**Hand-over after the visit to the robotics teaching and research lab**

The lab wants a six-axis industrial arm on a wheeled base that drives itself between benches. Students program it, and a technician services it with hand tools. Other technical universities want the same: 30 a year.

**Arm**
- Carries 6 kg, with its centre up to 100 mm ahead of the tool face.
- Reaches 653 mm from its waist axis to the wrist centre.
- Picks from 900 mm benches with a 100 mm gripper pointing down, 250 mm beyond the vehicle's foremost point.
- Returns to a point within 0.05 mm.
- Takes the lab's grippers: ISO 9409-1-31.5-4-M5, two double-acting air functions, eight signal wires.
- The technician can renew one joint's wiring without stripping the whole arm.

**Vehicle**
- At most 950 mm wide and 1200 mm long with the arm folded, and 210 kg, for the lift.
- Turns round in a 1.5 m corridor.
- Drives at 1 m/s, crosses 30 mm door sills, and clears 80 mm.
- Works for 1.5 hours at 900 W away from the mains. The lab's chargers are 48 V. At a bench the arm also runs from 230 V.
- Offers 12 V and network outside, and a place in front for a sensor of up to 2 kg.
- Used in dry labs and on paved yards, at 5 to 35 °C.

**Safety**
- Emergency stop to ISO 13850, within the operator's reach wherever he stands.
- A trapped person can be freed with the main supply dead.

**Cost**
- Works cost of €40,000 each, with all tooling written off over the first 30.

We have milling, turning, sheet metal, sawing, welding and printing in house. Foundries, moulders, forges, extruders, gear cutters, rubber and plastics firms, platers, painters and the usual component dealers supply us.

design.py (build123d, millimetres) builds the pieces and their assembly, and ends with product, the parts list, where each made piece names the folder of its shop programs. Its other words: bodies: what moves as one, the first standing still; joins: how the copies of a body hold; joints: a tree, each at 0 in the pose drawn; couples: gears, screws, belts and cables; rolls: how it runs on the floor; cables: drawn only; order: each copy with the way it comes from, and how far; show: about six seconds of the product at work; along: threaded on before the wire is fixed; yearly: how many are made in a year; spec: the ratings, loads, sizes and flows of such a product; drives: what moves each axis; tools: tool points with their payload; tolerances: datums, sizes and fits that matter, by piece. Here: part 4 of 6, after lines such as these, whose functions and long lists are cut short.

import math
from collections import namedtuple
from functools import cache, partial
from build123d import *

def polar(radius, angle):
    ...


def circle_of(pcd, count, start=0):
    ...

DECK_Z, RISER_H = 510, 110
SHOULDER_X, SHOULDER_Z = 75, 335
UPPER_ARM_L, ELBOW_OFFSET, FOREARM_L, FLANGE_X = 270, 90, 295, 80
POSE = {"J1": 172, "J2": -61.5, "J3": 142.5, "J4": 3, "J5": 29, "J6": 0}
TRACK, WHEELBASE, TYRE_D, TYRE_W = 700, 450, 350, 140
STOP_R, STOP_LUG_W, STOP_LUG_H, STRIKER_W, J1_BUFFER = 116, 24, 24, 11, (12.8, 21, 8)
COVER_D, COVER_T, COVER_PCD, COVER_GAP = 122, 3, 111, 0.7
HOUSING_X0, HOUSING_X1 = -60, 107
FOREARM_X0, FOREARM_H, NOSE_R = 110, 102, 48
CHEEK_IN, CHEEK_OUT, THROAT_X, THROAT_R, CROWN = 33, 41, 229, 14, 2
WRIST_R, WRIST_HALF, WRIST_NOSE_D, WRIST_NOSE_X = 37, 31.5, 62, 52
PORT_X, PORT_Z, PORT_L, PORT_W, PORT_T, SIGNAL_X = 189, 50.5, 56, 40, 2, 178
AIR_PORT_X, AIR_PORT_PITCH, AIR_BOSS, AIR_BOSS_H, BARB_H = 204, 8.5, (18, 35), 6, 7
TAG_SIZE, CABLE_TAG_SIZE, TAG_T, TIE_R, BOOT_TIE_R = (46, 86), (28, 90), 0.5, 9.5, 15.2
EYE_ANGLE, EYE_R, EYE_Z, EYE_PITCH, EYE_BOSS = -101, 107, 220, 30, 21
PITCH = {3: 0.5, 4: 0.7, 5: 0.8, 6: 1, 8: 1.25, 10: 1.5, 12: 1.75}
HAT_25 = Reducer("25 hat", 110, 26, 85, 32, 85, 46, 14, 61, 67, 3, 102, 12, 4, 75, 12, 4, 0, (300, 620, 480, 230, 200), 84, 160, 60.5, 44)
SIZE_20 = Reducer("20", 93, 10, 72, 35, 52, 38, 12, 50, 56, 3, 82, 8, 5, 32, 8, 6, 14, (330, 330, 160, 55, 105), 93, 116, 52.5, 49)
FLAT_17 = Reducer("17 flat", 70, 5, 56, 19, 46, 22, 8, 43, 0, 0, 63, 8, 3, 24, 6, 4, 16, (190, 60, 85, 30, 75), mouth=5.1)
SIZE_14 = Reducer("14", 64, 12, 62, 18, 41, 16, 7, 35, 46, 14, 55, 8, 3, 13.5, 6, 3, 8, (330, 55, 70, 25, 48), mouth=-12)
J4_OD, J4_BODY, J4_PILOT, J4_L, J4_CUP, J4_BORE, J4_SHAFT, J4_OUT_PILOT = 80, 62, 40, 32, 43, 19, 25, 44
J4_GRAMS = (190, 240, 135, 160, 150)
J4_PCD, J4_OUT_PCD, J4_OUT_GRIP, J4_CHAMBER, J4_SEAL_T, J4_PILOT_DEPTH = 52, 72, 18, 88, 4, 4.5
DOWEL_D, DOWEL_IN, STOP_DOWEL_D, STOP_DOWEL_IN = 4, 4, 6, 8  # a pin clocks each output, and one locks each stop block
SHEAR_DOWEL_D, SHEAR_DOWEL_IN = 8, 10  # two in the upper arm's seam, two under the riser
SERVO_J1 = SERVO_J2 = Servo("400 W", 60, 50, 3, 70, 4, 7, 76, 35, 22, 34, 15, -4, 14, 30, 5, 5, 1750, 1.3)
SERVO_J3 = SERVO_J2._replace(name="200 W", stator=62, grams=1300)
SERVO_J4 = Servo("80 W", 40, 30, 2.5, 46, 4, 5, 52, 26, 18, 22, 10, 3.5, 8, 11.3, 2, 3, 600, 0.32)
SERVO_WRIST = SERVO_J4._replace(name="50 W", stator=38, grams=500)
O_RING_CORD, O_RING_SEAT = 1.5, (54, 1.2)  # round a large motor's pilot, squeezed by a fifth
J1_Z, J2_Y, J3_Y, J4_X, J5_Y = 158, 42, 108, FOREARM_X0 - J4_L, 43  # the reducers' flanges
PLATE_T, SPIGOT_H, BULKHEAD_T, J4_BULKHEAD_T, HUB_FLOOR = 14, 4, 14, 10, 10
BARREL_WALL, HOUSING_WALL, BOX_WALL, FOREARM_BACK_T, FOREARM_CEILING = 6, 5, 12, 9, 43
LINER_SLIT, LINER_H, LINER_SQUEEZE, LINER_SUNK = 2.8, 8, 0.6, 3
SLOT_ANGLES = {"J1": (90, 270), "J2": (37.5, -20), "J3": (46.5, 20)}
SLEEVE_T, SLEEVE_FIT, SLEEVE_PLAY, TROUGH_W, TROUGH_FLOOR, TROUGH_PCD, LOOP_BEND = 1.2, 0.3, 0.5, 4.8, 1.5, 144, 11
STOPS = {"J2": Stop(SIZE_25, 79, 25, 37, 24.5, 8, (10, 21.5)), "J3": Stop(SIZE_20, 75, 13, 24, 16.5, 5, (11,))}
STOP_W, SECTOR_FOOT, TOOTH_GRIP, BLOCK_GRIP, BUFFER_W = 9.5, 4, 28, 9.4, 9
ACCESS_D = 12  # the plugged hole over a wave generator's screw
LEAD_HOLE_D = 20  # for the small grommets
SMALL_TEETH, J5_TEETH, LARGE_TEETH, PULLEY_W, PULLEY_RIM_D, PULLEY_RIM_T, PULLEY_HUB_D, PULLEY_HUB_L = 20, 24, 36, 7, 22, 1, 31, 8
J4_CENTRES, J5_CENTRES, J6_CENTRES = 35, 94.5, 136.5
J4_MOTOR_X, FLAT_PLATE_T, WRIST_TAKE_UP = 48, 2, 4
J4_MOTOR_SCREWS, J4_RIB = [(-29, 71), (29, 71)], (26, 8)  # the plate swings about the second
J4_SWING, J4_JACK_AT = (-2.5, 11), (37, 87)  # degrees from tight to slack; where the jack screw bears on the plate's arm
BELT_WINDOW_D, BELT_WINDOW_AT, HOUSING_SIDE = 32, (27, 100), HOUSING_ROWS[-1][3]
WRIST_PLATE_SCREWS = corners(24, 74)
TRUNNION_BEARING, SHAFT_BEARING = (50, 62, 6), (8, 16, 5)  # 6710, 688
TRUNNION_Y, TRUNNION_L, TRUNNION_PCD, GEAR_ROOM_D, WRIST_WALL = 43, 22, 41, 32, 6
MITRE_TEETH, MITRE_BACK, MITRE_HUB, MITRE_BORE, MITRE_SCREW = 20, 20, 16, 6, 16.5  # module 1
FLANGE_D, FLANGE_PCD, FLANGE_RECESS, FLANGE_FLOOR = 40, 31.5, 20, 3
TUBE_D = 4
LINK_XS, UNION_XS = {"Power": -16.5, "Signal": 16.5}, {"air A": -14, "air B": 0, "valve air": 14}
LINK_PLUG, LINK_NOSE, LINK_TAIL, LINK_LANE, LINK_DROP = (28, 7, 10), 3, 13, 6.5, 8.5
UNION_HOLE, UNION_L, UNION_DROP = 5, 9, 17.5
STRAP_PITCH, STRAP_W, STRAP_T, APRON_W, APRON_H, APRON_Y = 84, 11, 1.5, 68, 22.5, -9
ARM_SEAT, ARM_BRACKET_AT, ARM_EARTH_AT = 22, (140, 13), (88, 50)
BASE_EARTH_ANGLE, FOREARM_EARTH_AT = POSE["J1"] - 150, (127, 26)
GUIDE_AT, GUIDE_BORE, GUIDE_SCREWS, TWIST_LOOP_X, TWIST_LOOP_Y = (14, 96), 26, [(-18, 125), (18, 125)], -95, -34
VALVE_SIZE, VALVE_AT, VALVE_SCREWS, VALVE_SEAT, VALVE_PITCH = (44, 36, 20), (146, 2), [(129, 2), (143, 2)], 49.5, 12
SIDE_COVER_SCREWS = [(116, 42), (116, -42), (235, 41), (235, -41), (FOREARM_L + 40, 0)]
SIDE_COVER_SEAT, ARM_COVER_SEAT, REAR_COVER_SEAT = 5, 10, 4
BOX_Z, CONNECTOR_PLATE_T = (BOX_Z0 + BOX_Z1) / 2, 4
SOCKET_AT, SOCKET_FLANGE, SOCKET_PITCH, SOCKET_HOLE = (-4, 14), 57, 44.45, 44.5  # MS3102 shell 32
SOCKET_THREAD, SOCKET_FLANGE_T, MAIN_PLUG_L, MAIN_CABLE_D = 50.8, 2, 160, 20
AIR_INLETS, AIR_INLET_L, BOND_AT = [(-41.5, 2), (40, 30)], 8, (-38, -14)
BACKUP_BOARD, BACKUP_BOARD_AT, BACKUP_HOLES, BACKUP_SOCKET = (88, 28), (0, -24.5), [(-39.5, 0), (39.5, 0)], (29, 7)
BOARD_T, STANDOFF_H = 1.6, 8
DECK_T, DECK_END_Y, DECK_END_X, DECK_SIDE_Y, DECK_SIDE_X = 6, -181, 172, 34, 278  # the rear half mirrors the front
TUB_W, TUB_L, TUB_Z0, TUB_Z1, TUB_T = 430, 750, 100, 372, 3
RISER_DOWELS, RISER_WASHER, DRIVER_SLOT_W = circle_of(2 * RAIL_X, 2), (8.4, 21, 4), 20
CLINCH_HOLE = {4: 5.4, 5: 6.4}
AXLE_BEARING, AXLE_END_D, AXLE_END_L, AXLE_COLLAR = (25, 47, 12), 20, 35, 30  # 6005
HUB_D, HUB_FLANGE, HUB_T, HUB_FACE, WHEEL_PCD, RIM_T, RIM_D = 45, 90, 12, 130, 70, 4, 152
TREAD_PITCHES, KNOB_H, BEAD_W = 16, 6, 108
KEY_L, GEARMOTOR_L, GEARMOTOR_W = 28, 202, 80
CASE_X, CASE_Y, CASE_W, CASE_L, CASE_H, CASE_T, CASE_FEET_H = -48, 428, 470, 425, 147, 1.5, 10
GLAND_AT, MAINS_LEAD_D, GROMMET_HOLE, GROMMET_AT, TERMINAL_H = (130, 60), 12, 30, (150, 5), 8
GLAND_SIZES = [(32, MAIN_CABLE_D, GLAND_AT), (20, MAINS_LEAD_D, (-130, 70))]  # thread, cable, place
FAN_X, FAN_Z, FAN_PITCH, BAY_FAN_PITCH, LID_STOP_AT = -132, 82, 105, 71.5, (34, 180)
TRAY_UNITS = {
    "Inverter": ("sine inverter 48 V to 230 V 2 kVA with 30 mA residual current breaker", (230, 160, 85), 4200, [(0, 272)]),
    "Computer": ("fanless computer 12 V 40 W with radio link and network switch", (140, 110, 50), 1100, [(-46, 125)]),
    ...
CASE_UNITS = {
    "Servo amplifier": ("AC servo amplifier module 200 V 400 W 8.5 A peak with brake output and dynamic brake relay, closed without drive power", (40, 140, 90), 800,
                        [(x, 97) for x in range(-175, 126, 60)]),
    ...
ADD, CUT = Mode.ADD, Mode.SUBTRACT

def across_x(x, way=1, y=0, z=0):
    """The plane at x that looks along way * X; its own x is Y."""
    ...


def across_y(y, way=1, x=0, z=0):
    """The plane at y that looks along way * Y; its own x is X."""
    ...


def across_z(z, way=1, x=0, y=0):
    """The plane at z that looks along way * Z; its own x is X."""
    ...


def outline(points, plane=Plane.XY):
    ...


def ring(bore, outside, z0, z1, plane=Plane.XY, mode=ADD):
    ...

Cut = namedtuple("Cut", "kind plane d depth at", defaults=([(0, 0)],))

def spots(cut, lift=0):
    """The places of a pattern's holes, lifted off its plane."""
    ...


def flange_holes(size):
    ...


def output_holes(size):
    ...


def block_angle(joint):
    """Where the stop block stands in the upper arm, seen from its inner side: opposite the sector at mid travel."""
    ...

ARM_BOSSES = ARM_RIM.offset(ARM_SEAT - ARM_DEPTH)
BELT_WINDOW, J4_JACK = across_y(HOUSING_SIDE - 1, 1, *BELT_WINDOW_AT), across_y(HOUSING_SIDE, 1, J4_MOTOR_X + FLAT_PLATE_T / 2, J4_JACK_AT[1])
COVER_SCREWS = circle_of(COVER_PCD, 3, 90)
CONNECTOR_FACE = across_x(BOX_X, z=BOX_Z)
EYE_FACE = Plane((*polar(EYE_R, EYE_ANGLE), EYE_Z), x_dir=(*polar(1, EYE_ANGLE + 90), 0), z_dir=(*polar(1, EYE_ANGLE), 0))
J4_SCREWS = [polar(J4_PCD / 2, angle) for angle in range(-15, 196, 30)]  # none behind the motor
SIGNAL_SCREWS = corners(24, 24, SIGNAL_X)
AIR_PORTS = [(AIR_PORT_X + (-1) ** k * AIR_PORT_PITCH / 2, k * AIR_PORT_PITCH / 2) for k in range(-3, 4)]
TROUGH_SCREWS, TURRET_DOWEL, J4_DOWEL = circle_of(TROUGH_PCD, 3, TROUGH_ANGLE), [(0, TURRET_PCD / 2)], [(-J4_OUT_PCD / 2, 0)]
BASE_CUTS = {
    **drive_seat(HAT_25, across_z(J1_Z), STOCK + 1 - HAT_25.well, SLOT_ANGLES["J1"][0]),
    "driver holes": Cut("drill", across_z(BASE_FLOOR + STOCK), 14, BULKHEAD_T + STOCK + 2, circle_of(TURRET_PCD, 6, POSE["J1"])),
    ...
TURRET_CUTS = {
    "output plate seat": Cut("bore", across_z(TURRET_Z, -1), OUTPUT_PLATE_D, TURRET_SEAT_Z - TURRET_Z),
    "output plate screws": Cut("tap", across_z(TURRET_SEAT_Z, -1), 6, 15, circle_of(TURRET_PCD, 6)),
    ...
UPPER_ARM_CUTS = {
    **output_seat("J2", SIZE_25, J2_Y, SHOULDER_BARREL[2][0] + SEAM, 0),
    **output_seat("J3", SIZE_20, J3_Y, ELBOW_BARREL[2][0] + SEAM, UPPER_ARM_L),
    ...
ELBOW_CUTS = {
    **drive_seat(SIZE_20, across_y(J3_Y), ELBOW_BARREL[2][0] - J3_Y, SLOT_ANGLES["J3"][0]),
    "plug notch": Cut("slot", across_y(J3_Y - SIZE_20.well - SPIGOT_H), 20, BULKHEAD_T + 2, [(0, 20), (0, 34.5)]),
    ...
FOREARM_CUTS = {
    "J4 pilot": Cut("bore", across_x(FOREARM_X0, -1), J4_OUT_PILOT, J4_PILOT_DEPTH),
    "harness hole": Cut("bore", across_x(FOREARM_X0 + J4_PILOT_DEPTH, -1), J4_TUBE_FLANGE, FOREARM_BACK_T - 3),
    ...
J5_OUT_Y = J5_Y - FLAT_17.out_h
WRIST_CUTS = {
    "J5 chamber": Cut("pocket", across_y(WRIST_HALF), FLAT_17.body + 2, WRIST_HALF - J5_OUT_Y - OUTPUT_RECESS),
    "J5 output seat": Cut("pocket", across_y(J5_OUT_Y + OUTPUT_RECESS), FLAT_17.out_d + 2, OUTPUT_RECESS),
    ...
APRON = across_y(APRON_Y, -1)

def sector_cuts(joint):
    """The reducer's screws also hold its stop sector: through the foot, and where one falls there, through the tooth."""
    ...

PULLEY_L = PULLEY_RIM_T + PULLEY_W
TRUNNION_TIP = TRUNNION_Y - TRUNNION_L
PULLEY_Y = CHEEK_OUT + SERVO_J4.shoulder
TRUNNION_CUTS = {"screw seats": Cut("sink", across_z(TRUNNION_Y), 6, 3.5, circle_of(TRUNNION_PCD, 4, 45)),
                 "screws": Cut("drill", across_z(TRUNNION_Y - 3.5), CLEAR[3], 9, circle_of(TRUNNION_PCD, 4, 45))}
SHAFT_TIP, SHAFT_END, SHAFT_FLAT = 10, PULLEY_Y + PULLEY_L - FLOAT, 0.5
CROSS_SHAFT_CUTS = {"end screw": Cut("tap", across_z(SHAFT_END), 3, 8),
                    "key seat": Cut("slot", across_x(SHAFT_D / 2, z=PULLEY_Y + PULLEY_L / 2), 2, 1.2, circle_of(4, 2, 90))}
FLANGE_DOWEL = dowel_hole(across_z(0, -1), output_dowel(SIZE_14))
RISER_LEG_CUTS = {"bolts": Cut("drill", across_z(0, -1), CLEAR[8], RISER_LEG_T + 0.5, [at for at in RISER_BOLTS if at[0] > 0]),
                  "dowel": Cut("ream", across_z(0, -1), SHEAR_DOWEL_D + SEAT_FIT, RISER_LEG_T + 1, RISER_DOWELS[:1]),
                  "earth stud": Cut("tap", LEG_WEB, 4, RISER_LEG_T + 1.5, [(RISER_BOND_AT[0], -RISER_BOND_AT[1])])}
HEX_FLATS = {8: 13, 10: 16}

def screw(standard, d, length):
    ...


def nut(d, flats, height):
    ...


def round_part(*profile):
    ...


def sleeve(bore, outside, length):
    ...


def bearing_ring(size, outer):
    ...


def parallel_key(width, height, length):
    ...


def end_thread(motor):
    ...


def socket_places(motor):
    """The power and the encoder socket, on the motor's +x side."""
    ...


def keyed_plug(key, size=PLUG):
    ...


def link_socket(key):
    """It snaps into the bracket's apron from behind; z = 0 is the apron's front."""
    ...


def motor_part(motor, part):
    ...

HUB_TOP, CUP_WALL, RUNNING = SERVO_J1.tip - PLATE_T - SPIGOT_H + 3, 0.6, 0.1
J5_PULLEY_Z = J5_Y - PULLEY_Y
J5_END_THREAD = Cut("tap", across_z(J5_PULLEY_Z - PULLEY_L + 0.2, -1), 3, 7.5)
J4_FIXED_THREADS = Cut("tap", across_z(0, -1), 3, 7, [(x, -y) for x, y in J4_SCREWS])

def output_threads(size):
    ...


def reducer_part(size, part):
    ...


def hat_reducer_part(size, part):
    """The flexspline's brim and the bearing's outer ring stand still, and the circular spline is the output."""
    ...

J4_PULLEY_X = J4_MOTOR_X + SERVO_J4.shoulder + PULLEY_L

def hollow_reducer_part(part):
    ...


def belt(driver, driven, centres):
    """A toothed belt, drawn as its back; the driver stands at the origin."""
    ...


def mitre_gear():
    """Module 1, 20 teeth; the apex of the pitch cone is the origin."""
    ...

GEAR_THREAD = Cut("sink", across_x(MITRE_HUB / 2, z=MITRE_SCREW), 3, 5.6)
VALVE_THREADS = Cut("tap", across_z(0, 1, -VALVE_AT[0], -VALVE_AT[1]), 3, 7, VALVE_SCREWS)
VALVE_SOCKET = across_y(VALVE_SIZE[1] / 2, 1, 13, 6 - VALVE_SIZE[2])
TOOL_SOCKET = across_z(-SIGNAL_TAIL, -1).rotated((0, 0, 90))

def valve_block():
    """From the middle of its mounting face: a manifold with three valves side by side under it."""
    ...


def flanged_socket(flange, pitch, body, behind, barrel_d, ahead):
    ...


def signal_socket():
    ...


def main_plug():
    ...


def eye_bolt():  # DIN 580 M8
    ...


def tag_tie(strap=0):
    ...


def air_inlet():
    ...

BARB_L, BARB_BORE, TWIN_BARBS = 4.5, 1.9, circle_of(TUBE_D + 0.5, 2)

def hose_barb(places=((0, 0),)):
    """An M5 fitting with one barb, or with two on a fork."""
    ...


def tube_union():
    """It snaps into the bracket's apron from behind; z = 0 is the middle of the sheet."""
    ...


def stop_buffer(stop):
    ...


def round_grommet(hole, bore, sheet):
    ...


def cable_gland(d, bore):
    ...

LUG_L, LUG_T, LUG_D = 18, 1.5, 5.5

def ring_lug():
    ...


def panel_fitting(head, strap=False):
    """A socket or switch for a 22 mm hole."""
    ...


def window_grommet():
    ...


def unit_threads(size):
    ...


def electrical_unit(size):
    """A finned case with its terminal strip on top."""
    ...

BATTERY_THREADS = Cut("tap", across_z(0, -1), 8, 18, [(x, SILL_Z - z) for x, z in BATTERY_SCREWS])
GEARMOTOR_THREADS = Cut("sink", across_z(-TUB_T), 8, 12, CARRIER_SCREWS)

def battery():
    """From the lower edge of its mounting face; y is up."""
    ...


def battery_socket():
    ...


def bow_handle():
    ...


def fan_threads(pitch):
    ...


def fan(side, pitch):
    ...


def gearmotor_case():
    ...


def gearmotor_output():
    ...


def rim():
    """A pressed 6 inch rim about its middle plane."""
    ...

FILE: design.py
def tyre():
    crown, half = TYRE_D / 2 - KNOB_H, TYRE_W / 2
    wall = [(RIM_D / 2 + 12, BEAD_W / 2), (104, half - 4), (122, half), (143, half - 7), (158, 45), (166, 24)]  # radius, z
    chevron = [(-11, 0), (0, 17), (9, 17), (11, 9), (5, 0), (11, -9), (9, -17), (0, -17)]
    block = [(-18, 0), (-8, 10), (9, 10), (18, 0), (8, -10), (-9, -10)]
    lug = [(-12, -5), (-12, 6), (0, 10), (12, 6), (12, -5), (0, -10)]
    # Rows of knobs: outline, radius and z of the foot, lean, share of a pitch.
    rows = [(chevron, crown, 0, 0, 0)] + [(shape, r, side * z, side * lean, share) for side in (1, -1) for shape, r, z, lean, share in
                                          ((block, 166.3, 22, 13, 0.5), (lug, 159, 43, 30, 0), (lug, 146.5, 60, 52, 0.5))]
    with BuildPart() as part:
        for less, mode in ((0, ADD), (7, CUT)):
            with BuildSketch(Plane.XZ):
                with BuildLine():
                    side = [(r - less * (r > 130), z - less * (z > 40)) for r, z in wall]
                    casing = Spline(*side, (crown - less, 0), *[(r, -z) for r, z in side[::-1]])
                    Polyline(casing @ 1, (RIM_D / 2, -side[0][1]), (RIM_D / 2, side[0][1]), casing @ 0)
                make_face()
            revolve(axis=Axis.Z, mode=mode)
        ring(2 * crown - 4, 2 * crown + 3, -0.8, 0.8)  # the mould's seam
        knobs = []
        for shape, r, z, lean, share in rows:
            out, across = polar(1, lean)
            foot = Plane((r, 0, z), x_dir=(0, 1, 0), z_dir=(out, 0, across))
            knob = Solid.extrude(outline(shape, foot.offset(-3)), foot.z_dir * (KNOB_H + 3))
            knobs += [Rot(0, 0, 360 * (k + share) / TREAD_PITCHES - 90) * knob for k in range(TREAD_PITCHES)]
        add(knobs)
    return part.part


# ================================================================ list of pieces
PIECES, SHAPES, PLACES, BODIES, JOINS, COUPLES, JOINTS, DRIVES = {}, {}, {}, {"platform": []}, [], [], [], []
CAST, BAR, SHEET, STEEL, C45 = "aluminium A356", "aluminium 6061-T6", "aluminium 5052-H32", "mild steel S235", "steel C45"
WHITE, BLUE, BLACK, ZINC = "#e9e7dc paint", "#35559c paint", "#1f2124 paint", "zinc steel"


def made(material, finish, *names):
    for name in names:
        folder = name.lower().replace(" ", "_")
        PIECES[name], SHAPES[name] = {"folder": folder, "material": material, "finish": finish}, globals()[f"make_{folder}"]


def bought(name, order_as, shape, *sizes, **facts):
    PIECES[name], SHAPES[name] = {"bought": order_as, **facts}, partial(shape, *sizes)
    return name


def tapped(*cuts):
    return [{"male": False, "d": cut.d, "pitch": PITCH[cut.d], "from": list(a.position), "to": list(b.position)}
            for cut in cuts for a, b in zip(spots(cut), spots(cut, -cut.depth))]


def thread(male, d, pitch, z0, z1):
    return [{"male": male, "d": d, "pitch": pitch, "from": [0, 0, z0], "to": [0, 0, z1]}]


made(CAST, BLUE, "Base")
made(CAST, WHITE, "Turret", "Upper arm", "Upper arm cover", "Elbow housing", "Forearm", "Wrist housing")
made("PA12", WHITE, "Rear cover", "Forearm cover")
made("PA12", "white plastic", "J1 harness trough", "J2 harness sleeve", "J3 harness sleeve")
made(SHEET, WHITE, "Round cover")
made(BAR, "aluminium", "J1 motor plate", "Large motor plate", "J3 motor plate", "J1 output plate", "Small pulley", "J4 pulley", "J5 pulley", "J4 guard tube",
     "Trunnion", "Bearing housing")
made(C45, "blackened steel", "Cross shaft", "Tool flange", "Axle", "Wheel hub", "J2 stop sector", "J3 stop sector", "J2 stop block", "J3 stop block",
     "J5 centring pin")
made(STEEL, ZINC, "Pulley cap", "J4 motor plate", "Wrist motor plate", "Connector plate", "Connector bracket", "End bracket",
     "Side bracket", "Bearing spacer", "J4 harness guide")
made(BAR, "black anodised aluminium", "Port plate")
made(STEEL, BLACK, "Tub", "Front wall", "Rear wall", "Cross rib", "Post", "Rail", "Tray runner", "Tray keeper", "Battery hatch", "Riser top",
     "Riser leg", "Nose", "Shelf", "Ledge", "Bumper plate", "Bumper bar", "Battery cradle", "Battery guide")
made(SHEET, BLACK, "Deck", "Front panel", "Rear panel", "Front corner panel", "Rear corner panel", "Side panel", "Bay cover")
made(SHEET, "aluminium", "Tray")
made("galvanised steel DX51D", ZINC, "Controller pan", "Controller lid")
made("acrylic", "clear", "Guard")
made("rubber EPDM", "black rubber", "Bumper strip", "J1 slot liner", "J2 slot liner", "J3 slot liner")
made("felt", "black felt", "J4 seal")
made("card", "#e3e0a0 card", "Tag")
made("card", "#d6bd14 card", "Cable tag")
made("FR4", "green plastic", "Encoder backup board", "Distribution board")

DARK = "black plastic"
for name, key, rating, finish in (("Motor plug", "A", "6-pole 250 V 9 A", "white plastic"), ("Encoder plug", "B", "6-pole 30 V 1 A", DARK),
                                  ("Valve plug", "C", "8-pole 30 V 1 A", "grey plastic"), ("Tool plug", "D", "10-pole 30 V 1 A", "grey plastic")):
    bought(name, f"latching plug {rating}, key {key}", keyed_plug, key, finish=finish, material="PA6", grams=3)
for key, rating, finish in (("Power", "250 V 5 A", "white plastic"), ("Signal", "30 V 1 A", DARK)):
    bought(f"{key} link plug", f"keyed latching plug 24-pole {rating}", keyed_plug, key, LINK_PLUG, finish=finish, material="PA6", grams=4)
    bought(f"{key} link socket", f"keyed snap-in panel socket 24-pole {rating}", link_socket, key, finish=finish, material="PA6", grams=6)
bought("Tube union", f"snap-in barbed bulkhead union for {TUBE_D} mm tube", tube_union, finish="white plastic", material="PA6", grams=0.3)
bought("Motor O-ring", f"ORING {SERVO_J1.pilot}x{O_RING_CORD}", Torus, (SERVO_J1.pilot + O_RING_CORD) / 2, O_RING_CORD / 2, finish="black rubber",
       material="rubber NBR")
bought("Window plug", f"ribbed blanking plug {BELT_WINDOW_D}", round_part, (0, 1), (0, 0), (BELT_WINDOW_D - 2, 0), (BELT_WINDOW_D - 2, -5),
       (BELT_WINDOW_D - 1, -5), (BELT_WINDOW_D + 0.08, -4), (BELT_WINDOW_D + 0.08, 0), (BELT_WINDOW_D + 4, 0), (BELT_WINDOW_D + 4, 1),
       finish="white plastic", material="LDPE", grams=1.5)
for joint, stop in STOPS.items():
    bought(f"{joint} stop buffer", f"urethane pad {BUFFER_W} x {stop.block_h - 0.5:g} x {stop.buffer}, 95 Shore A", stop_buffer, stop,
           finish="#d08a20 plastic", material="TPU")
bought("J1 stop buffer", "urethane sleeve 13 x 21 x 8, 95 Shore A", sleeve, *J1_BUFFER, finish="grey plastic", material="TPU", grams=2)
bought("Output dowel", f"ISO2338 {DOWEL_D}x{2 * DOWEL_IN}", sleeve, 0, DOWEL_D, 2 * DOWEL_IN)
bought("Stop dowel", f"ISO2338 {STOP_DOWEL_D}x{2 * STOP_DOWEL_IN}", sleeve, 0, STOP_DOWEL_D, 2 * STOP_DOWEL_IN)
bought("Shear dowel", f"ISO2338 {SHEAR_DOWEL_D}x{2 * SHEAR_DOWEL_IN}", sleeve, 0, SHEAR_DOWEL_D, 2 * SHEAR_DOWEL_IN)
bought("Riser washer", "hardened heavy washer DIN 7349, 8.4 x 21 x 4", sleeve, *RISER_WASHER, finish="blackened steel", material=C45, grams=9)
bought("Foot dowel", "ISO2338 6x16", sleeve, 0, 6, 16)
bought("Foot washer", "ISO7089 M10", sleeve, 10.5, 20, 2)
bought("Foot nut", "ISO4032 M10", nut, 10, HEX_FLATS[10], 8.4)
bought("Bumper nut", "ISO7040 M8", nut, 8, HEX_FLATS[8], 9.2)
bought("Earth nut", "ISO4032 M4", nut, 4, 7, 3.2)
bought("Earth lug", "toothed ring terminal M4 for 2.5 mm2", ring_lug, finish="brass", material="brass C260", grams=1.5)
bought("Axle washer", "heavy washer 8.4 x 36 x 4", sleeve, 8.4, 36, 4, finish=ZINC, material=STEEL, grams=30)
bought("Shim", "shim ring 8 x 10.5 x 1.5", sleeve, 8.05, 10.5, PULLEY_Y - TRUNNION_Y, finish="steel", material=STEEL, grams=0.4)
bought("Shaft spacer", "ground spacer 8 x 10.5 x 12", sleeve, 8.1, 10.5, TRUNNION_L - 2 * SHAFT_BEARING[2], finish="steel", material=STEEL, grams=3)
for d, body in ((4, 7.9), (5, 8.7)):
    bought(f"Clinch nut M{d}", f"CLINCH M{d}", round_part, (d, -0.9), (CLINCH_HOLE[d], -0.9), (CLINCH_HOLE[d], 0), (body, 0), (body, 2), (d, 2))
bought("Standoff", "STANDOFF M3x8", sleeve, 3, 4.2, STANDOFF_H)
bought("Case foot", "spacer 6.6 x 20 x 10", sleeve, 6.6, 20, CASE_FEET_H, finish="aluminium", material=BAR, grams=8)
for name, sizes in (("Pulley key", (2, 2, 6)), ("Gearbox key", (6, 6, KEY_L)), ("Hub key", (8, 7, KEY_L))):
    bought(name, "parallel key DIN 6885 A {} x {} x {}".format(*sizes), parallel_key, *sizes, finish="steel", material=C45)
# Both rings of these bearings are pressed, so they have the wider radial clearance C3.
for name, order_as, size in (("Shaft bearing", "deep groove ball bearing 688-ZZ C3, 8 x 16 x 5", SHAFT_BEARING),
                             ("Axle bearing", "deep groove ball bearing 6005-2RS C3, 25 x 47 x 12", AXLE_BEARING),
                             ("Trunnion bearing", "thin-section ball bearing 6710-2RS C3, 50 x 62 x 6", TRUNNION_BEARING)):
    for side in ("inner", "outer"):
        bought(f"{name} {side} ring", order_as, bearing_ring, size, side == "outer", finish="steel")
bought("Mitre gear", "hardened mitre bevel gear, module 1, 20 teeth", mitre_gear, finish="steel", material=C45, grams=16, threads=tapped(GEAR_THREAD))
for joint, teeth, centres, length in (("J4", LARGE_TEETH, J4_CENTRES, 156), ("J5", J5_TEETH, J5_CENTRES, 255), ("J6", SMALL_TEETH, J6_CENTRES, 333)):
    bought(f"{joint} belt", f"toothed belt HTD {length}-3M-6, 3 mm pitch", belt, SMALL_TEETH, teeth, centres, finish="black rubber",
           material="rubber CR", grams=5)
bought("Valve block", "three double solenoid valves 24 V 0.5 W on a manifold with silencer and 4 mm push-in ports", valve_block,
       finish="grey plastic", grams=110, threads=tapped(VALVE_THREADS))
bought("Main socket", "round receptacle MS3102 shell 32, 54 contacts 13 A", flanged_socket, SOCKET_FLANGE, SOCKET_PITCH, SOCKET_HOLE - 0.5, 18,
       SOCKET_THREAD, 24, finish="#3a403c paint", grams=130, threads=thread(True, SOCKET_THREAD, 1.41, 24, 8))
bought("Main plug", "round plug MS3106 shell 32 with clamp and boot", main_plug, finish="#2c302f paint", grams=380,
       threads=thread(False, SOCKET_THREAD, 1.41, 12, 24))
bought("Signal socket", "round receptacle M20, 10 contacts 1 A", signal_socket, finish="#3a403c paint", grams=20,
       threads=thread(True, 20, 1, 10.5, SOCKET_FLANGE_T))
bought("Socket cap", "screw-on dust cap M20", round_part, (20, 0), (24, 0), (26, 10.5), (30, 11.5), (30, 12.5), (0, 12.5), (0, 10), (20, 10),
       finish="#b3141e plastic", material="LDPE", grams=3, threads=thread(False, 20, 1, 0, 10))
for name, tubes, places in (("Hose barb", "two tubes", TWIN_BARBS), ("Small hose barb", "a tube", [(0, 0)])):
    bought(name, f"barb fitting M5 with gasket for {tubes} of {TUBE_D} mm", hose_barb, places, finish="brass", material="brass C360", grams=1.5,
           threads=thread(True, 5, PITCH[5], 0, -3))
bought("Air inlet", "push-in air fitting M8 for 6 mm tube, tapped M5 inside, with dust cap", air_inlet, finish="#c9b420 plastic", grams=12,
       threads=thread(True, 8, PITCH[8], 0, -AIR_INLET_L) + thread(False, 5, PITCH[5], -AIR_INLET_L, 4 - AIR_INLET_L))
bought("Eye bolt", "eye bolt DIN 580 M8", eye_bolt, finish=ZINC, material=STEEL, grams=45, threads=thread(True, 8, 1.25, 0, -12))
bought("Tag tie", "nylon tag loop 60 mm", tag_tie, finish=DARK, material="PA6", grams=0.1)
bought("Cable tie", "nylon cable tie 2.4 with tag loop", tag_tie, BOOT_TIE_R, finish=DARK, material="PA6", grams=0.2)
PANEL_THREAD = thread(True, 22, 1, 0, -12)
# No plug fits a socket of another kind.
for name, kind in (("Panel socket", "2-pole, key A, 12 V 5 A"), ("Data socket", "8-pole, key X"), ("Charge socket", "3-pole, key C, 60 V 10 A")):
    bought(name, f"sealed panel socket M22 with captive cap, {kind}", panel_fitting, [(20, 3), (20, 8), (23, 8), (23, 18), (0, 18)], True,
           finish="#1c9be0 plastic", grams=20, threads=PANEL_THREAD)
bought("Reset button", "flush push button M22, one make contact 6 A", panel_fitting, [(20, 3), (20, 6), (0, 6)], finish="blue plastic", grams=30,
       threads=PANEL_THREAD)
bought("Release button", "shrouded hold-to-run push button M22, two make contacts 24 V 6 A", panel_fitting,
       [(26, 9), (22, 9), (22, 3), (20, 3), (20, 6), (0, 6)], finish="yellow plastic", grams=30, threads=PANEL_THREAD)
bought("Release selector", "rotary selector switch M22, off and seven ways, 24 V 3 A", panel_fitting, [(20, 3), (18, 16), (0, 16)], finish=DARK, grams=40,
       threads=PANEL_THREAD)
bought("Stop button", "emergency stop button M22, two break contacts 6 A", panel_fitting, [(20, 3), (20, 16), (40, 18), (40, 25), (30, 30), (0, 31)],
       finish="#c0281e plastic", grams=50, threads=PANEL_THREAD)
bought("Main switch", "battery isolator switch M22, 60 V 100 A", panel_fitting, [(24, 3), (22, 20), (0, 20)], finish=DARK, grams=90, threads=PANEL_THREAD)
bought("Antenna", "two-band radio puck antenna M22", panel_fitting, [(36, 3), (34, 14), (0, 16)], finish=DARK, grams=40, threads=PANEL_THREAD)
bought("Panel nut", "panel nut M22 x 1", nut, 22, 27, 4, finish=DARK, grams=3, threads=thread(False, 22, 1, 0, 4))
for d, bore, _ in GLAND_SIZES:
    bought(f"Cable gland M{d}", f"cable gland M{d} with strain relief for {bore} mm", cable_gland, d, bore, finish=DARK, grams=d,
           threads=thread(True, d, 1.5, 0, -10))
    bought(f"Gland nut M{d}", f"gland lock nut M{d}", nut, d, round(1.29 * d), 6, finish=DARK, grams=5, threads=thread(False, d, 1.5, 0, 6))
for name, hole, bore, sheet in (("Grommet", GROMMET_HOLE, 24, CASE_T), ("Wall grommet", LEAD_HOLE_D, 10, TUB_T),
                                ("Deck grommet", GROMMET_HOLE, 24, DECK_T)):
    bought(name, f"rubber grommet {hole} x {sheet}", round_grommet, hole, bore, sheet, finish="black rubber", material="rubber EPDM", grams=2)
bought("Guide grommet", f"smooth nylon snap bushing {GROMMET_HOLE}, bore {GUIDE_BORE}", round_grommet, GROMMET_HOLE, GUIDE_BORE, FLAT_PLATE_T,
       finish="white plastic", material="PA6", grams=2)
bought("Edge grommet", "rubber edge grommet for 3 mm sheet, 640 long", window_grommet, finish="black rubber", material="rubber EPDM", grams=14)
bought("Fan", "axial fan 120 mm 24 V 3 W", fan, 119, FAN_PITCH, finish=DARK, grams=160, threads=tapped(fan_threads(FAN_PITCH)))
bought("Bay fan", "axial fan 80 mm 12 V 2 W", fan, 80, BAY_FAN_PITCH, finish=DARK, grams=80, threads=tapped(fan_threads(BAY_FAN_PITCH)))
bought("Battery", "LiFePO4 battery 48 V 30 Ah with protection, thermistor, 100 A fuse, fused charge port and blind-mate plug", battery,
       finish="#27313d plastic", grams=14000, threads=tapped(BATTERY_THREADS))
bought("Battery socket", "blind-mate socket 60 V with floating contacts, 2 x 100 A and 2 x 10 A", battery_socket, finish=DARK, material="PA6", grams=90)
bought("Hatch handle", "bow handle with flat feet, holes 190 apart", bow_handle, finish="black anodised aluminium", material=BAR, grams=70)
for name, (order_as, size, grams, _) in {**TRAY_UNITS, **CASE_UNITS}.items():
    bought(name, order_as, electrical_unit, size, finish="dark grey paint", grams=grams, threads=tapped(unit_threads(size)))
GEARMOTOR = "brushless geared servo motor 48 V 400 W 3000 rpm, 40:1, with encoder and 1 N m brake"
bought("Wheel gearmotor", GEARMOTOR, gearmotor_case, finish="dark grey paint", grams=3600, threads=tapped(GEARMOTOR_THREADS))
bought("Wheel gearmotor output", GEARMOTOR, gearmotor_output, finish="steel", grams=550)
WHEEL = "knobby tyre 145/70-6 on a pressed steel rim"
bought("Rim", WHEEL, rim, finish="grey paint", material=STEEL, grams=1600)
bought("Tyre", WHEEL, tyre, finish="#33302a rubber", material="rubber NR", grams=2400)


# ================================================================ placing, joining and order of assembly
WORLD = Location()
BASE = Pos(0, 0, DECK_Z + RISER_H)
TURRET = BASE * Rot(0, 0, POSE["J1"] - 180)
UPPER_ARM = TURRET * Pos(SHOULDER_X, 0, SHOULDER_Z) * Rot(0, POSE["J2"], 0)
ELBOW = UPPER_ARM * Pos(0, 0, UPPER_ARM_L) * Rot(0, POSE["J3"] - 90, 0)
FOREARM = ELBOW * Pos(0, 0, ELBOW_OFFSET) * Rot(POSE["J4"], 0, 0)
WRIST = FOREARM * Pos(FOREARM_L, 0, 0) * Rot(0, POSE["J5"], 0)
FLANGE = WRIST * Rot(POSE["J6"], 0, 0)
CASE = Pos(CASE_X, CASE_Y, DECK_Z + CASE_FEET_H)
OVER = Rot(180, 0, 0)


def on(frame, plane, turn=0):
    return frame * plane.location * Rot(0, 0, turn)


def up(frame, z):
    return frame * Pos(0, 0, z)


def over(frame, points, z=0):
    return [frame * Pos(x, y, z) for x, y in points]


def under(frame, points, z=0):
    return [place * OVER for place in over(frame, points, z)]


def point(frame, *at):
    return list((frame * Pos(*at)).position)


def way(frame, x=0, y=0, z=1):
    return list((frame * Pos(x, y, z)).position - frame.position)


def place(name, body, *places):
    """Adds copies of a piece to a body, and gives their names."""
    known = PLACES.setdefault(name, [])
    names = [f"{name}-{len(known) + k + 1}" for k in range(len(places))]
    known += places
    BODIES.setdefault(body, []).extend(names)
    return names


def join(names, other, how):
    JOINS.extend([name, other, how] for name in names)
    return names


def put(names, frame=None, travel=0):
    """A step of assembly: the copies come down the frame's z axis, up it if the travel is negative, or along a list of moves."""
    if isinstance(travel, list):
        return {"put": names, "path": [way(frame, *move) for move in travel]}
    return {"put": names, "from": way(frame, z=math.copysign(1, travel)), "travel": abs(travel)} if travel else {"put": names}

def group(name, steps, frame, travel):
    """Built on the bench, then put in as one."""
    return [{"group": name, "steps": steps}, put([f"@{name}"], frame, travel)]


def screws(kind, d, length, body, places, travel=0, finish=ZINC):
    standard = {"cap screw": "ISO4762", "button screw": "ISO7380", "hexagon bolt": "ISO4017", "set screw": "ISO4026",
                "sealed screw plug": "ISO4026"}[kind.lower().removeprefix("thread lock ")]
    name = bought(f"{kind} M{d}x{length}", f"{standard} M{d}x{length}", screw, standard, d, length, finish=finish)
    return put(place(name, body, *places), places[0], travel or length + 15)


def hinge(name, fixed, moving, frame, **more):
    JOINTS.append({"name": name, "type": "hinge", "on": fixed, "moves": moving, "at": list(frame.position), "axis": way(frame), **more})


def bearing(name, frame, fixed, seat, moving, shaft):
    return join(place(f"{name} outer ring", fixed, frame), seat, "press") + join(place(f"{name} inner ring", moving, frame), shaft, "press")


def dowel(link, body, face, at, name="Output dowel", sunk=DOWEL_IN):
    """A pin pressed half way into a link's face."""
    return put(join(place(name, body, *over(face, at, -sunk)), f"{link}-1", "press"), face, 3 * sunk)


def seat_dowel(link, body, frame, cut):
    return dowel(link, body, on(frame, cut.plane), cut.at)


def servo(joint, motor, frame, body):
    """A servo motor's parts, and the hinge of its rotor."""
    order_as = f"AC servo motor 200 V {motor.name} 3000 rpm (5000 peak) with 17-bit absolute encoder for 7 to 14 V, 24 V brake {motor.holds} N m"
    parts = {"stator": (0.55, "dark grey paint"), "rotor": (0.2, "steel"), "encoder": (0.05, DARK), "brake": (0.2, "grey paint")}
    threads = {"rotor": tapped(end_thread(motor))}
    if motor.frame < 50:
        threads["stator"] = tapped(Cut("sink", across_z(0), motor.screw, motor.flange + 2, circle_of(motor.pcd, 4, 45)))
    else:
        order_as, parts["oil seal"] = f"{order_as}, keyed {motor.shaft} mm shaft and oil seal", (0.002, "black rubber")
    names = []
    for part, (share, finish) in parts.items():
        name = bought(f"{joint} motor {part}", order_as, motor_part, motor, part, finish=finish, grams=round(motor.grams * share),
                      threads=threads.get(part, []), **({"material": "rubber NBR"} if part == "oil seal" else {}))
        names += place(name, f"{joint} rotor" if part == "rotor" else body, frame)
    hinge(f"{joint} rotor", body, f"{joint} rotor", frame)
    return names


def plugs(joint, reach):
    """The harness's two plugs for a motor, brought in from behind it."""
    motor, frame, body = MOTORS[joint]
    names = [join(place(name, body, on(frame, plane)), f"{joint} motor {part}-1", "snap")[0]
             for name, part, plane in zip(("Motor plug", "Encoder plug"), ("brake", "encoder"), socket_places(motor))]
    return put(names, frame, [(5.5, 0, 0), (0, 0, -reach)])


REDUCER_PARTS = ("circular spline", "bearing outer ring", "bearing inner ring", "flexspline", "wave generator")


def reducer(joint, size, ratio, case, output, wave):
    """A strain wave unit's parts; case, output and wave are each a body and a frame. Without a size it is the hollow one."""
    order_as = f"strain wave reducer size {size.size if size else '17 hollow'}, {abs(ratio)}:1, with crossed roller bearing and seals"
    if size is None:
        shape, holders, threads = (hollow_reducer_part,), (case, output, case, output), {"circular spline": tapped(J4_FIXED_THREADS)}
    elif size is HAT_25:
        shape, holders, threads = (hat_reducer_part, size), (output, case, output, case), {"circular spline": tapped(output_threads(size))}
    else:
        shape, holders, threads = (reducer_part, size), (case, case, output, output), {"bearing inner ring": tapped(output_threads(size))}
    if size is FLAT_17:
        order_as, threads["wave generator"] = f"{order_as}, input shaft on two ball bearings, 12 N m rated and 34 N m peak", tapped(J5_END_THREAD)
    names = []
    for part, grams, (body, frame) in zip(REDUCER_PARTS, size.grams if size else J4_GRAMS, (*holders, wave)):
        name = bought(f"{joint} {part}", order_as, *shape, part, finish="blackened steel" if size is SIZE_14 else "steel",
                      material="alloy steel 42CrMo4", grams=grams, threads=threads.get(part, []))
        names += place(name, body, frame)
    if size is FLAT_17:  # one bearing in the cover and one in the output take the belt's pull
        seats = [up(case[1], z) for z in (0, size.out_h - size.out_t)]
        for side, bodies, hosts in (("outer", (case[0], output[0]), (names[0], names[2])), ("inner", (wave[0],) * 2, (names[4],) * 2)):
            name = bought(f"{joint} input bearing {side} ring", order_as, bearing_ring, SHAFT_BEARING, side == "outer", finish="steel", grams=2)
            names += [join(place(name, body, seat), host, "press")[0] for body, seat, host in zip(bodies, seats, hosts)]
    COUPLES.append({"follows": wave[0], "drive": joint, "ratio": ratio, "between": [names[4], names[0 if size is HAT_25 else 3]], "unit": True})
    return names


J1_DRIVE, J2_DRIVE = on(BASE, across_z(J1_Z)), on(TURRET, across_y(J2_Y, 1, SHOULDER_X, SHOULDER_Z))
J3_DRIVE, J4_DRIVE = on(ELBOW, across_y(J3_Y)), on(ELBOW, across_x(J4_X, z=ELBOW_OFFSET))
J5_DRIVE, J6_DRIVE = on(FOREARM, across_y(J5_Y, -1, FOREARM_L)), on(WRIST, across_x(WRIST_NOSE_X))
MOTORS = {"J1": (SERVO_J1, on(J1_DRIVE, across_z(-PLATE_T - SPIGOT_H), -90), "platform"),
          "J2": (SERVO_J2, on(J2_DRIVE, across_z(-PLATE_T - SPIGOT_H), -90), "turret"),
          "J3": (SERVO_J3, on(J3_DRIVE, across_z(-PLATE_T - SPIGOT_H), 90), "elbow"),
          "J4": (SERVO_J4, on(ELBOW, across_x(J4_MOTOR_X, z=ELBOW_OFFSET - J4_CENTRES), 90), "elbow"),
          "J5": (SERVO_WRIST, on(FOREARM, across_y(CHEEK_OUT, 1, FOREARM_L - J5_CENTRES), 90), "forearm"),
          "J6": (SERVO_WRIST, on(FOREARM, across_y(-CHEEK_OUT, -1, FOREARM_L - J6_CENTRES), -90), "forearm")}
LINKS = {"platform": ("Base", BASE, BASE_CUTS), "turret": ("Turret", TURRET, TURRET_CUTS), "upper arm": ("Upper arm", UPPER_ARM, UPPER_ARM_CUTS),
         "elbow": ("Elbow housing", ELBOW, ELBOW_CUTS), "forearm": ("Forearm", FOREARM, FOREARM_CUTS)}
# Each link that carries a motor's lead has an earth stud, on a face that is masked from the paint. The earth comes in at the first
# lug, and goes on from the second.
LUG_TURNS = {"platform": [BASE_EARTH_ANGLE - 95], "turret": [145, 35], "upper arm": [180, -20], "elbow": [-35, 215], "forearm": [0]}
LUGS = {body: [frame * spots(cuts["earth stud"], k * LUG_T)[0] * Rot(0, 0, turn) for k, turn in enumerate(LUG_TURNS[body])]
        for body, (_, frame, cuts) in LINKS.items()}
BRACKETS = {"turret": on(TURRET, TURRET_CUTS["bracket screws"].plane), "elbow": on(ELBOW, ELBOW_CUTS["bracket screws"].plane),
            "upper arm": on(UPPER_ARM, ARM_BOSSES) * Pos(*ARM_BRACKET_AT, STRAP_T) * Rot(0, 0, 90) * OVER}
VALVES, SIGNAL_SOCKET = FOREARM * Pos(*VALVE_AT, FOREARM_CEILING), FOREARM * Pos(SIGNAL_X, 0, PORT_Z + PORT_T)
PORT_BARBS = under(FOREARM, AIR_PORTS, PORT_Z - AIR_BOSS_H)


def coaxial_drive(joint, size, plate_name, frame, ratio, output):
    """Motor, plate and reducer, built on the bench and screwed into their link. The joint's set of lines is first drawn through the
    bare slot, plugs foremost; the liner is then slipped over the lines, and they are laid into their channel before it is lowered."""
    motor, motor_frame, body = MOTORS[joint]
    bench = [put(servo(joint, *MOTORS[joint])), put(place("Motor O-ring", body, up(motor_frame, O_RING_SEAT[1] / 2)), frame, 40),
             put(place(plate_name, body, frame), frame, 80),
             screws("Cap screw", 4, 16, body, under(motor_frame, circle_of(motor.pcd, 4, 45), -motor.flange), 160),
             put(reducer(joint, size, ratio, (body, frame), output, (f"{joint} rotor", up(motor_frame, PLATE_T + SPIGOT_H))), frame, 30),
             screws("Thread lock cap screw", 5, 12, f"{joint} rotor", [up(frame, HUB_TOP)], 50)]
    steps = [liner(joint, body, LINKS[body][0], up(frame, -size.well), SLOT_ANGLES[joint][0], 110), *group(f"{joint} drive", bench, frame, 230)]
    holes, length = flange_holes(size), {"J1": 80, "J2": 60, "J3": 75}[joint]
    if joint in STOPS:
        steps.append(put(place(f"{joint} stop sector", body, up(frame, size.flange)), frame, 45))
        for cut in sector_cuts(joint).values():
            grip, holes = cut.plane.origin.Z, [at for at in holes if at not in cut.at]
            if cut.kind == "drill":
                steps.append(screws("Cap screw", size.screw, length + 5 * round(grip / 5), body, over(frame, cut.at, size.flange + grip)))
        guide = [put(place(f"{joint} harness sleeve", body, frame), frame, 100)]
    else:
        guide = [put(place("J1 harness trough", body, frame), frame, 100),
                 screws("Button screw", 4, 8, body, over(frame, TROUGH_SCREWS, TROUGH_FLOOR - size.well), 100)]
    return steps + [screws("Cap screw", size.screw, length, body, over(frame, holes, size.flange)), *guide]


def liner(joint, body, link, floor, angle, travel):
    """The floor is the face along which the loops run."""
    seat = up(floor, -LINER_SUNK - LINER_H) * Rot(0, 0, angle)
    return put(join(place(f"{joint} slot liner", body, seat), f"{link}-1", "press"), floor, travel)


def link_frame(body, key):
    return on(BRACKETS[body], APRON) * Pos(LINK_XS[key], -LINK_DROP)


def union_frame(body, line):
    return on(BRACKETS[body], APRON) * Pos(UNION_XS[line], -UNION_DROP, -STRAP_T / 2)


def bracket_steps(body):
    """A link's bracket, with the sockets at which the next joint's set of lines begins."""
    (_, frame, cuts), apron = LINKS[body], on(BRACKETS[body], APRON)
    bracket, heads = place("Connector bracket", body, BRACKETS[body]), [frame * at for at in spots(cuts["bracket screws"], STRAP_T)]
    fittings = [place(f"{key} link socket", body, link_frame(body, key))[0] for key in LINK_XS]
    fittings += place("Tube union", body, *[union_frame(body, line) for line in UNION_XS])
    return [*group(f"{body} bracket", [put(bracket), put(join(fittings, bracket[0], "snap"), apron, -30)], heads[0], 50),
            screws("Button screw", 4, 8, body, heads, 40)]


def link_steps(body):
    """The set of lines that arrives in a link is plugged into the next, and both are earthed."""
    names = [join(place(f"{key} link plug", body, up(link_frame(body, key), LINK_NOSE)),
                  next(name for name in BODIES[body] if name.startswith(f"{key} link socket")), "snap")[0] for key in LINK_XS]
    return [put(names, BRACKETS[body], [(0, -6, 0), (0, 0, -40 if body == "upper arm" else 40)]), *earth_lugs(body, LUGS[body])]


def earth_lugs(body, frames, length=6):
    return [*[put(place("Earth lug", body, frame), frame, 100) for frame in frames],
            screws("Button screw", 4, length + 2 * len(frames), body, [up(frames[-1], LUG_T)], 100)]


def small_pulley(body, frame, name="Small pulley"):
    return put(place(name, body, frame), frame, 15)


def pulley_cap(body, frame):
    """The cap and screw that hold a small pulley on its shaft, and the belt on the pulley."""
    return [put(place("Pulley cap", body, up(frame, PULLEY_L)), frame, 10),
            screws("Thread lock button screw", 3, 8, body, [up(frame, PULLEY_L + PULLEY_RIM_T)])]


def belt_motor(joint, plate_name, plate_frame, follower, driven_pulley):
    """A small motor on its plate with its pulley."""
    motor, frame, body = MOTORS[joint]
    pulley = small_pulley(f"{joint} rotor", up(frame, motor.shoulder))
    COUPLES.append({"follows": f"{joint} rotor", "drive": follower, "between": [pulley["put"][0], driven_pulley], "belt": f"{joint} belt-1"})
    return [put(servo(joint, *MOTORS[joint])), put(place(plate_name, body, plate_frame), frame, 20),
            screws("Button screw", 4, 8, body, over(frame, circle_of(motor.pcd, 4, 45), FLAT_PLATE_T)), pulley]


def slid_belt(joint, frame):
    """It slides onto the open pulleys, before their caps; the motor is then drawn back in its slots and screwed down."""
    return put(place(f"{joint} belt", MOTORS[joint][2], up(frame, SERVO_J4.shoulder + PULLEY_RIM_T + 0.5)), frame, 15)


def gear_on(body, frame):
    return [put(place("Mitre gear", body, frame), frame, -20),
            screws("Thread lock set screw", 3, 5, body, [on(frame, across_x(MITRE_BORE / 2 - SHAFT_FLAT + 5, z=MITRE_SCREW))])]


def wrist_steps():
    j5_out, side, j6_in = on(WRIST, across_y(J5_Y, -1)), on(WRIST, across_y(0, -1)), on(WRIST, across_x(0), 180 / MITRE_TEETH)
    j6_out = on(FLANGE, across_x(WRIST_NOSE_X))
    hinge("J5 input", "forearm", "J5 input", J5_DRIVE * OVER)
    hinge("J6 input", "wrist", "J6 input", J6_DRIVE)
    hinge("cross shaft", "wrist", "cross shaft", up(side, WRIST_HALF) * OVER)
    key = on(side, CROSS_SHAFT_CUTS["key seat"].plane.offset(-CROSS_SHAFT_CUTS["key seat"].depth))
    housing = [put(place("Wrist housing", "wrist", WRIST)), seat_dowel("Wrist housing", "wrist", WRIST, WRIST_CUTS["J5 dowel"]),
               put(join(place("J5 centring pin", "wrist", on(WRIST, across_y(J5_OUT_Y))), "Wrist housing-1", "press"), j5_out, -25)]
    steps = [*group("wrist housing", housing, J6_DRIVE, 120),
             put(reducer("J5", FLAT_17, -100, ("forearm", J5_DRIVE), ("wrist", j5_out), ("J5 input", J5_DRIVE)), J5_DRIVE, -40),
             screws("Cap screw", 3, 10, "forearm", under(J5_DRIVE, flange_holes(FLAT_17))),
             screws("Thread lock cap screw", 4, 12, "wrist", over(j5_out, output_holes(FLAT_17), FLAT_17.out_h + WRIST_WALL), 80),
             small_pulley("J5 input", up(J5_DRIVE, J5_PULLEY_Z) * OVER, "J5 pulley")]
    seats = ("wrist", "Trunnion-1", "cross shaft", "Cross shaft-1")
    # The large bearing is pressed onto the trunnion on the bench, by its inner ring; a sleeve on its outer ring then presses both into the cheek.
    steps += group("trunnion", [
        put(place("Trunnion", "wrist", side)),
        put(bearing("Trunnion bearing", up(side, CHEEK_OUT - TRUNNION_BEARING[2]), "forearm", "Forearm-1", "wrist", "Trunnion-1"), side, -25),
        put(bearing("Shaft bearing", up(side, TRUNNION_TIP), *seats), side, -15),
        put(place("Cross shaft", "cross shaft", side), side, -45), *gear_on("cross shaft", side),
        put(place("Shaft spacer", "cross shaft", up(side, TRUNNION_TIP + SHAFT_BEARING[2])), side, 35),
        put(bearing("Shaft bearing", up(side, TRUNNION_Y - SHAFT_BEARING[2]), *seats), side, 20),
        put(place("Shim", "cross shaft", up(side, TRUNNION_Y)), side, 15), put(place("Pulley key", "cross shaft", key), key, 30),
        small_pulley("cross shaft", up(side, PULLEY_Y))], side, 50)
    steps += [screws("Cap screw", 3, 16, "wrist", [side * at for at in spots(TRUNNION_CUTS["screws"])])]
    steps += group("J6 reducer", [put(reducer("J6", SIZE_14, -50, ("wrist", J6_DRIVE), ("flange", j6_out), ("J6 input", up(j6_in, WRIST_NOSE_X)))),
                                  *gear_on("J6 input", j6_in)], J6_DRIVE, 60)
    COUPLES.append({"follows": "cross shaft", "drive": "J6 input", "ratio": 1, "between": ["Mitre gear-1", "Mitre gear-2"]})
    return steps + [screws("Cap screw", 3, 20, "wrist", over(J6_DRIVE, flange_holes(SIZE_14), SIZE_14.flange)),
                    *group("tool flange", [put(place("Tool flange", "flange", up(j6_out, SIZE_14.out_h))),
                                           seat_dowel("Tool flange", "flange", up(j6_out, SIZE_14.out_h), FLANGE_DOWEL)], j6_out, 20),
                    screws("Thread lock cap screw", 3, 8, "flange", over(j6_out, output_holes(SIZE_14), SIZE_14.out_h + FLANGE_FLOOR))]


def forearm_steps():
    ports, j4_out = up(FOREARM, PORT_Z), on(FOREARM, across_x(J4_X))
    port_plate = [put(place("Port plate", "forearm", ports)), put(place("Hose barb", "forearm", PORT_BARBS[0]), ports, -15),
                  put(place("Small hose barb", "forearm", *PORT_BARBS[1:]), ports, -15),
                  screws("Sealed screw plug", 5, 4, "forearm", over(ports, AIR_PORTS, PORT_T))]
    steps = [put(place("Forearm", "forearm", FOREARM)), *wrist_steps(),
             put(place("Valve block", "forearm", VALVES), VALVES, [(0, 0, -15), (20, 0, 0), (0, 80, 0)]),
             screws("Button screw", 3, 12, "forearm", over(FOREARM, VALVE_SCREWS, VALVE_SEAT)), *group("port plate", port_plate, ports, 25)]
    for joint, side, centres, follower in (("J5", 1, J5_CENTRES, "J5 input"), ("J6", -1, J6_CENTRES, "cross shaft")):
        pulley = next(name for name in BODIES[follower] if " pulley-" in name)
        cheek = on(FOREARM, across_y(side * CHEEK_OUT, side))
        plate = cheek * Pos(FOREARM_L - centres, 0)
        steps += [*group(f"{joint} motor", belt_motor(joint, "Wrist motor plate", plate, follower, pulley), cheek, 100), slid_belt(joint, plate),
                  *pulley_cap(f"{joint} rotor", up(plate, SERVO_J4.shoulder)), *pulley_cap(follower, cheek * Pos(FOREARM_L, 0, SERVO_J4.shoulder)),
                  screws("Button screw", 3, 8, "forearm", over(plate, WRIST_PLATE_SCREWS, FLAT_PLATE_T))]
    pulley = up(J4_DRIVE, J4_PULLEY_X - J4_X) * OVER
    hinge("J4 input", "elbow", "J4 input", J4_DRIVE)
    return steps + [
        put(join(place("J4 guard tube", "forearm", on(FOREARM, across_x(0))), "Forearm-1", "press"), j4_out, -20),
        seat_dowel("Forearm", "forearm", FOREARM, FOREARM_CUTS["J4 dowel"]),
        put(reducer("J4", None, -50, ("elbow", J4_DRIVE), ("forearm", j4_out), ("J4 input", J4_DRIVE)), j4_out, -20),
        screws("Thread lock cap screw", 3, 25, "forearm", under(j4_out, FOREARM_CUTS["J4 screws"].at, J4_L - J4_OUT_GRIP), 70),
        put(join(place("J4 seal", "forearm", on(FOREARM, across_x(FOREARM_X0, -1))), "Forearm-1", "glue"), j4_out, -70),
        put(place("J4 pulley", "J4 input", pulley), pulley, 25),
        screws("Thread lock set screw", 3, 4, "J4 input", [on(pulley, across_x(J4_SHAFT / 2 - SHAFT_FLAT + 4, z=-PULLEY_HUB_L / 2))])]


def round_cover(body, frame, cuts):
    face = on(frame, cuts["cover screws"].plane)
    return [put(place("Round cover", body, face), face, 20), screws("Button screw", 3, 10, body, over(face, COVER_SCREWS, COVER_T))]


def elbow_steps():
    """J4's motor is swung up to slacken its belt, and a finger through the window holds the loop open for the cone of the forearm's
    pulley. The jack screw then swings the motor down, until the belt, plucked through the window, is tight; the two screws lock it."""
    motor, window = MOTORS["J4"][1], on(ELBOW, BELT_WINDOW)
    j3_out = on(UPPER_ARM, across_y(J3_Y, z=UPPER_ARM_L))
    bench = [*belt_motor("J4", "J4 motor plate", motor, "J4 input", "J4 pulley-1"), slid_belt("J4", motor),
             *pulley_cap("J4 rotor", up(motor, SERVO_J4.shoulder))]
    return [put(place("Elbow housing", "elbow", ELBOW)), *group("J4 motor", bench, ELBOW, [(-2, 0, 0), (0, 0, 31), (-140, 0, 0)]),
            screws("Button screw", 5, 10, "elbow", under(on(ELBOW, across_x(J4_MOTOR_X)), J4_MOTOR_SCREWS), 130),
            *group("forearm", forearm_steps(), J4_DRIVE, 80),
            screws("Cap screw", 3, 16, "elbow", under(J4_DRIVE, J4_SCREWS, -J4_BULKHEAD_T), 150),
            screws("Thread lock set screw", 5, 16, "elbow", [on(ELBOW, J4_JACK.offset(J4_JACK_AT[0] + 16 - HOUSING_SIDE))]),
            *wrist_harness_steps(), put(join(place("Window plug", "elbow", window), "Elbow housing-1", "press"), window, 15),
            *coaxial_drive("J3", SIZE_20, "J3 motor plate", J3_DRIVE, 100, ("upper arm", j3_out)), plugs("J3", 100), *link_steps("elbow")]


def wrist_harness_steps():
    """J4's set is threaded from behind through eye and guard tube, one plug after another and the tubes last."""
    guide, valves, tool = on(ELBOW, across_x(HOUSING_X0 - FLAT_PLATE_T)), on(VALVES, VALVE_SOCKET), on(SIGNAL_SOCKET, TOOL_SOCKET)
    eye = [put(place("J4 harness guide", "elbow", guide)),
           put(join(place("Guide grommet", "elbow", guide * Pos(*GUIDE_AT)), "J4 harness guide-1", "snap"), guide, -10)]
    signal = [put(place("Signal socket", "forearm", SIGNAL_SOCKET)), put(join(place("Tool plug", "forearm", tool), "Signal socket-1", "snap"), tool, 10)]
    return [*bracket_steps("elbow"), plugs("J4", 100), *group("J4 harness guide", eye, guide, -30),
            screws("Button screw", 3, 8, "elbow", under(guide, GUIDE_SCREWS)), plugs("J5", 100), plugs("J6", 100),
            put(join(place("Valve plug", "forearm", valves), "Valve block-1", "snap"), VALVES, [(0, 6, 0), (0, 0, -2), (0, 40, 0)]),
            *earth_lugs("forearm", LUGS["forearm"]), *group("signal socket", signal, SIGNAL_SOCKET, 35),
            screws("Button screw", 3, 10, "forearm", over(FOREARM, SIGNAL_SCREWS, PORT_Z + PORT_T + SOCKET_FLANGE_T)),
            put(place("Socket cap", "forearm", up(SIGNAL_SOCKET, SOCKET_FLANGE_T)), SIGNAL_SOCKET, 20)]


def cover_steps():
    steps = [put(place("Rear cover", "elbow", ELBOW), on(ELBOW, across_x(HOUSING_X0, -1)), 30),
             screws("Button screw", 3, 10, "elbow", [ELBOW * at for at in spots(ELBOW_CUTS["rear cover screws"], REAR_COVER_SEAT)], 60)]
    for side in (1, -1):
        cheek = on(FOREARM, across_y(side * CHEEK_OUT, side))
        steps += [put(place("Forearm cover", "forearm", cheek), cheek, 30),
                  screws("Button screw", 3, 12, "forearm", over(cheek, SIDE_COVER_SCREWS, SIDE_COVER_SEAT))]
    return steps + round_cover("turret", TURRET, TURRET_CUTS) + round_cover("elbow", ELBOW, ELBOW_CUTS)


def board_on_standoffs(name, frame, holes, sheet):
    """The frame lies on the sheet's far face."""
    return [put(join(place("Standoff", "platform", *over(frame, holes)), sheet, "press"), frame, -15),
            put(place(name, "platform", up(frame, STANDOFF_H)), frame, 20),
            screws("Button screw", 3, 8, "platform", over(frame, holes, STANDOFF_H + BOARD_T))]


CONNECTORS = on(BASE, CONNECTOR_FACE.offset(CONNECTOR_PLATE_T))
MAIN_SOCKET, BACKUP_SEAT = CONNECTORS * Pos(*SOCKET_AT), CONNECTORS * Pos(*BACKUP_BOARD_AT) * OVER
INLET_BARBS = under(CONNECTORS, AIR_INLETS, -AIR_INLET_L)
LUGS["connector plate"] = [CONNECTORS * Pos(*BOND_AT) * Rot(0, 0, -120)]
LUGS["riser"] = [up(WORLD, DECK_Z) * spots(RISER_LEG_CUTS["earth stud"])[0]]
EYE_BOLT = on(TURRET, EYE_FACE) * Pos(-EYE_PITCH / 2, 0)
TAG_TIE = EYE_BOLT * Pos(0, -4.5, 20) * Rot(0, -30, 0) * Pos(15.2, 0)
TAG = Pos(*point(TAG_TIE, 0, -TIE_R, 0)) * Rot(0, 0, -15) * Rot(90, 0, 0)
CABLE_TIE = MAIN_SOCKET * Pos(0, -TIE_R - BOOT_TIE_R, MAIN_PLUG_L - 2)
CABLE_TAG = Pos(*point(CABLE_TIE, 0, -TIE_R, 0)) * Rot(90, 0, 0)


def tag_steps(body, tag, frame, tie, tie_frame, holder, how):
    return [put(place(tag, body, frame), frame, 200),
            {"put": join(join(place(tie, body, tie_frame), holder, how), f"{tag}-1", "linked"), "in_place": "tied"}]


def stop_block_steps(joint):
    """The block, pinned to the floor of a hub and screwed from behind it, with a buffer bonded to each end."""
    stop, pin = STOPS[joint], UPPER_ARM_CUTS[f"{joint} stop dowel"]
    floor = on(UPPER_ARM, pin.plane, block_angle(joint))
    block = place(f"{joint} stop block", "upper arm", up(floor, stop.block_h) * OVER)
    ends = [on(floor * Rot(0, 0, side * stop.block), across_y(-side * stop.buffer, side, stop.size.pcd / 2, stop.block_h / 2)) for side in (1, -1)]
    buffers = [put(join(place(f"{joint} stop buffer", "upper arm", end), block[0], "glue"), end, 10) for end in ends]
    heads = [UPPER_ARM * at for at in spots(UPPER_ARM_CUTS[f"{joint} stop screw seats"], -3)]
    return [seat_dowel("Upper arm", "upper arm", UPPER_ARM, UPPER_ARM_CUTS[f"{joint} dowel"]),
            dowel("Upper arm", "upper arm", on(UPPER_ARM, pin.plane), pin.at, "Stop dowel", STOP_DOWEL_IN),
            *group(f"{joint} stop", [put(block), *buffers], floor, 40), screws("Thread lock cap screw", 5, 20, "upper arm", heads)]


def access_plug(body, output, size):
    return screws("Thread lock sealed screw plug", ACCESS_D, HUB_FLOOR, body, [up(output, size.out_h + HUB_FLOOR)])
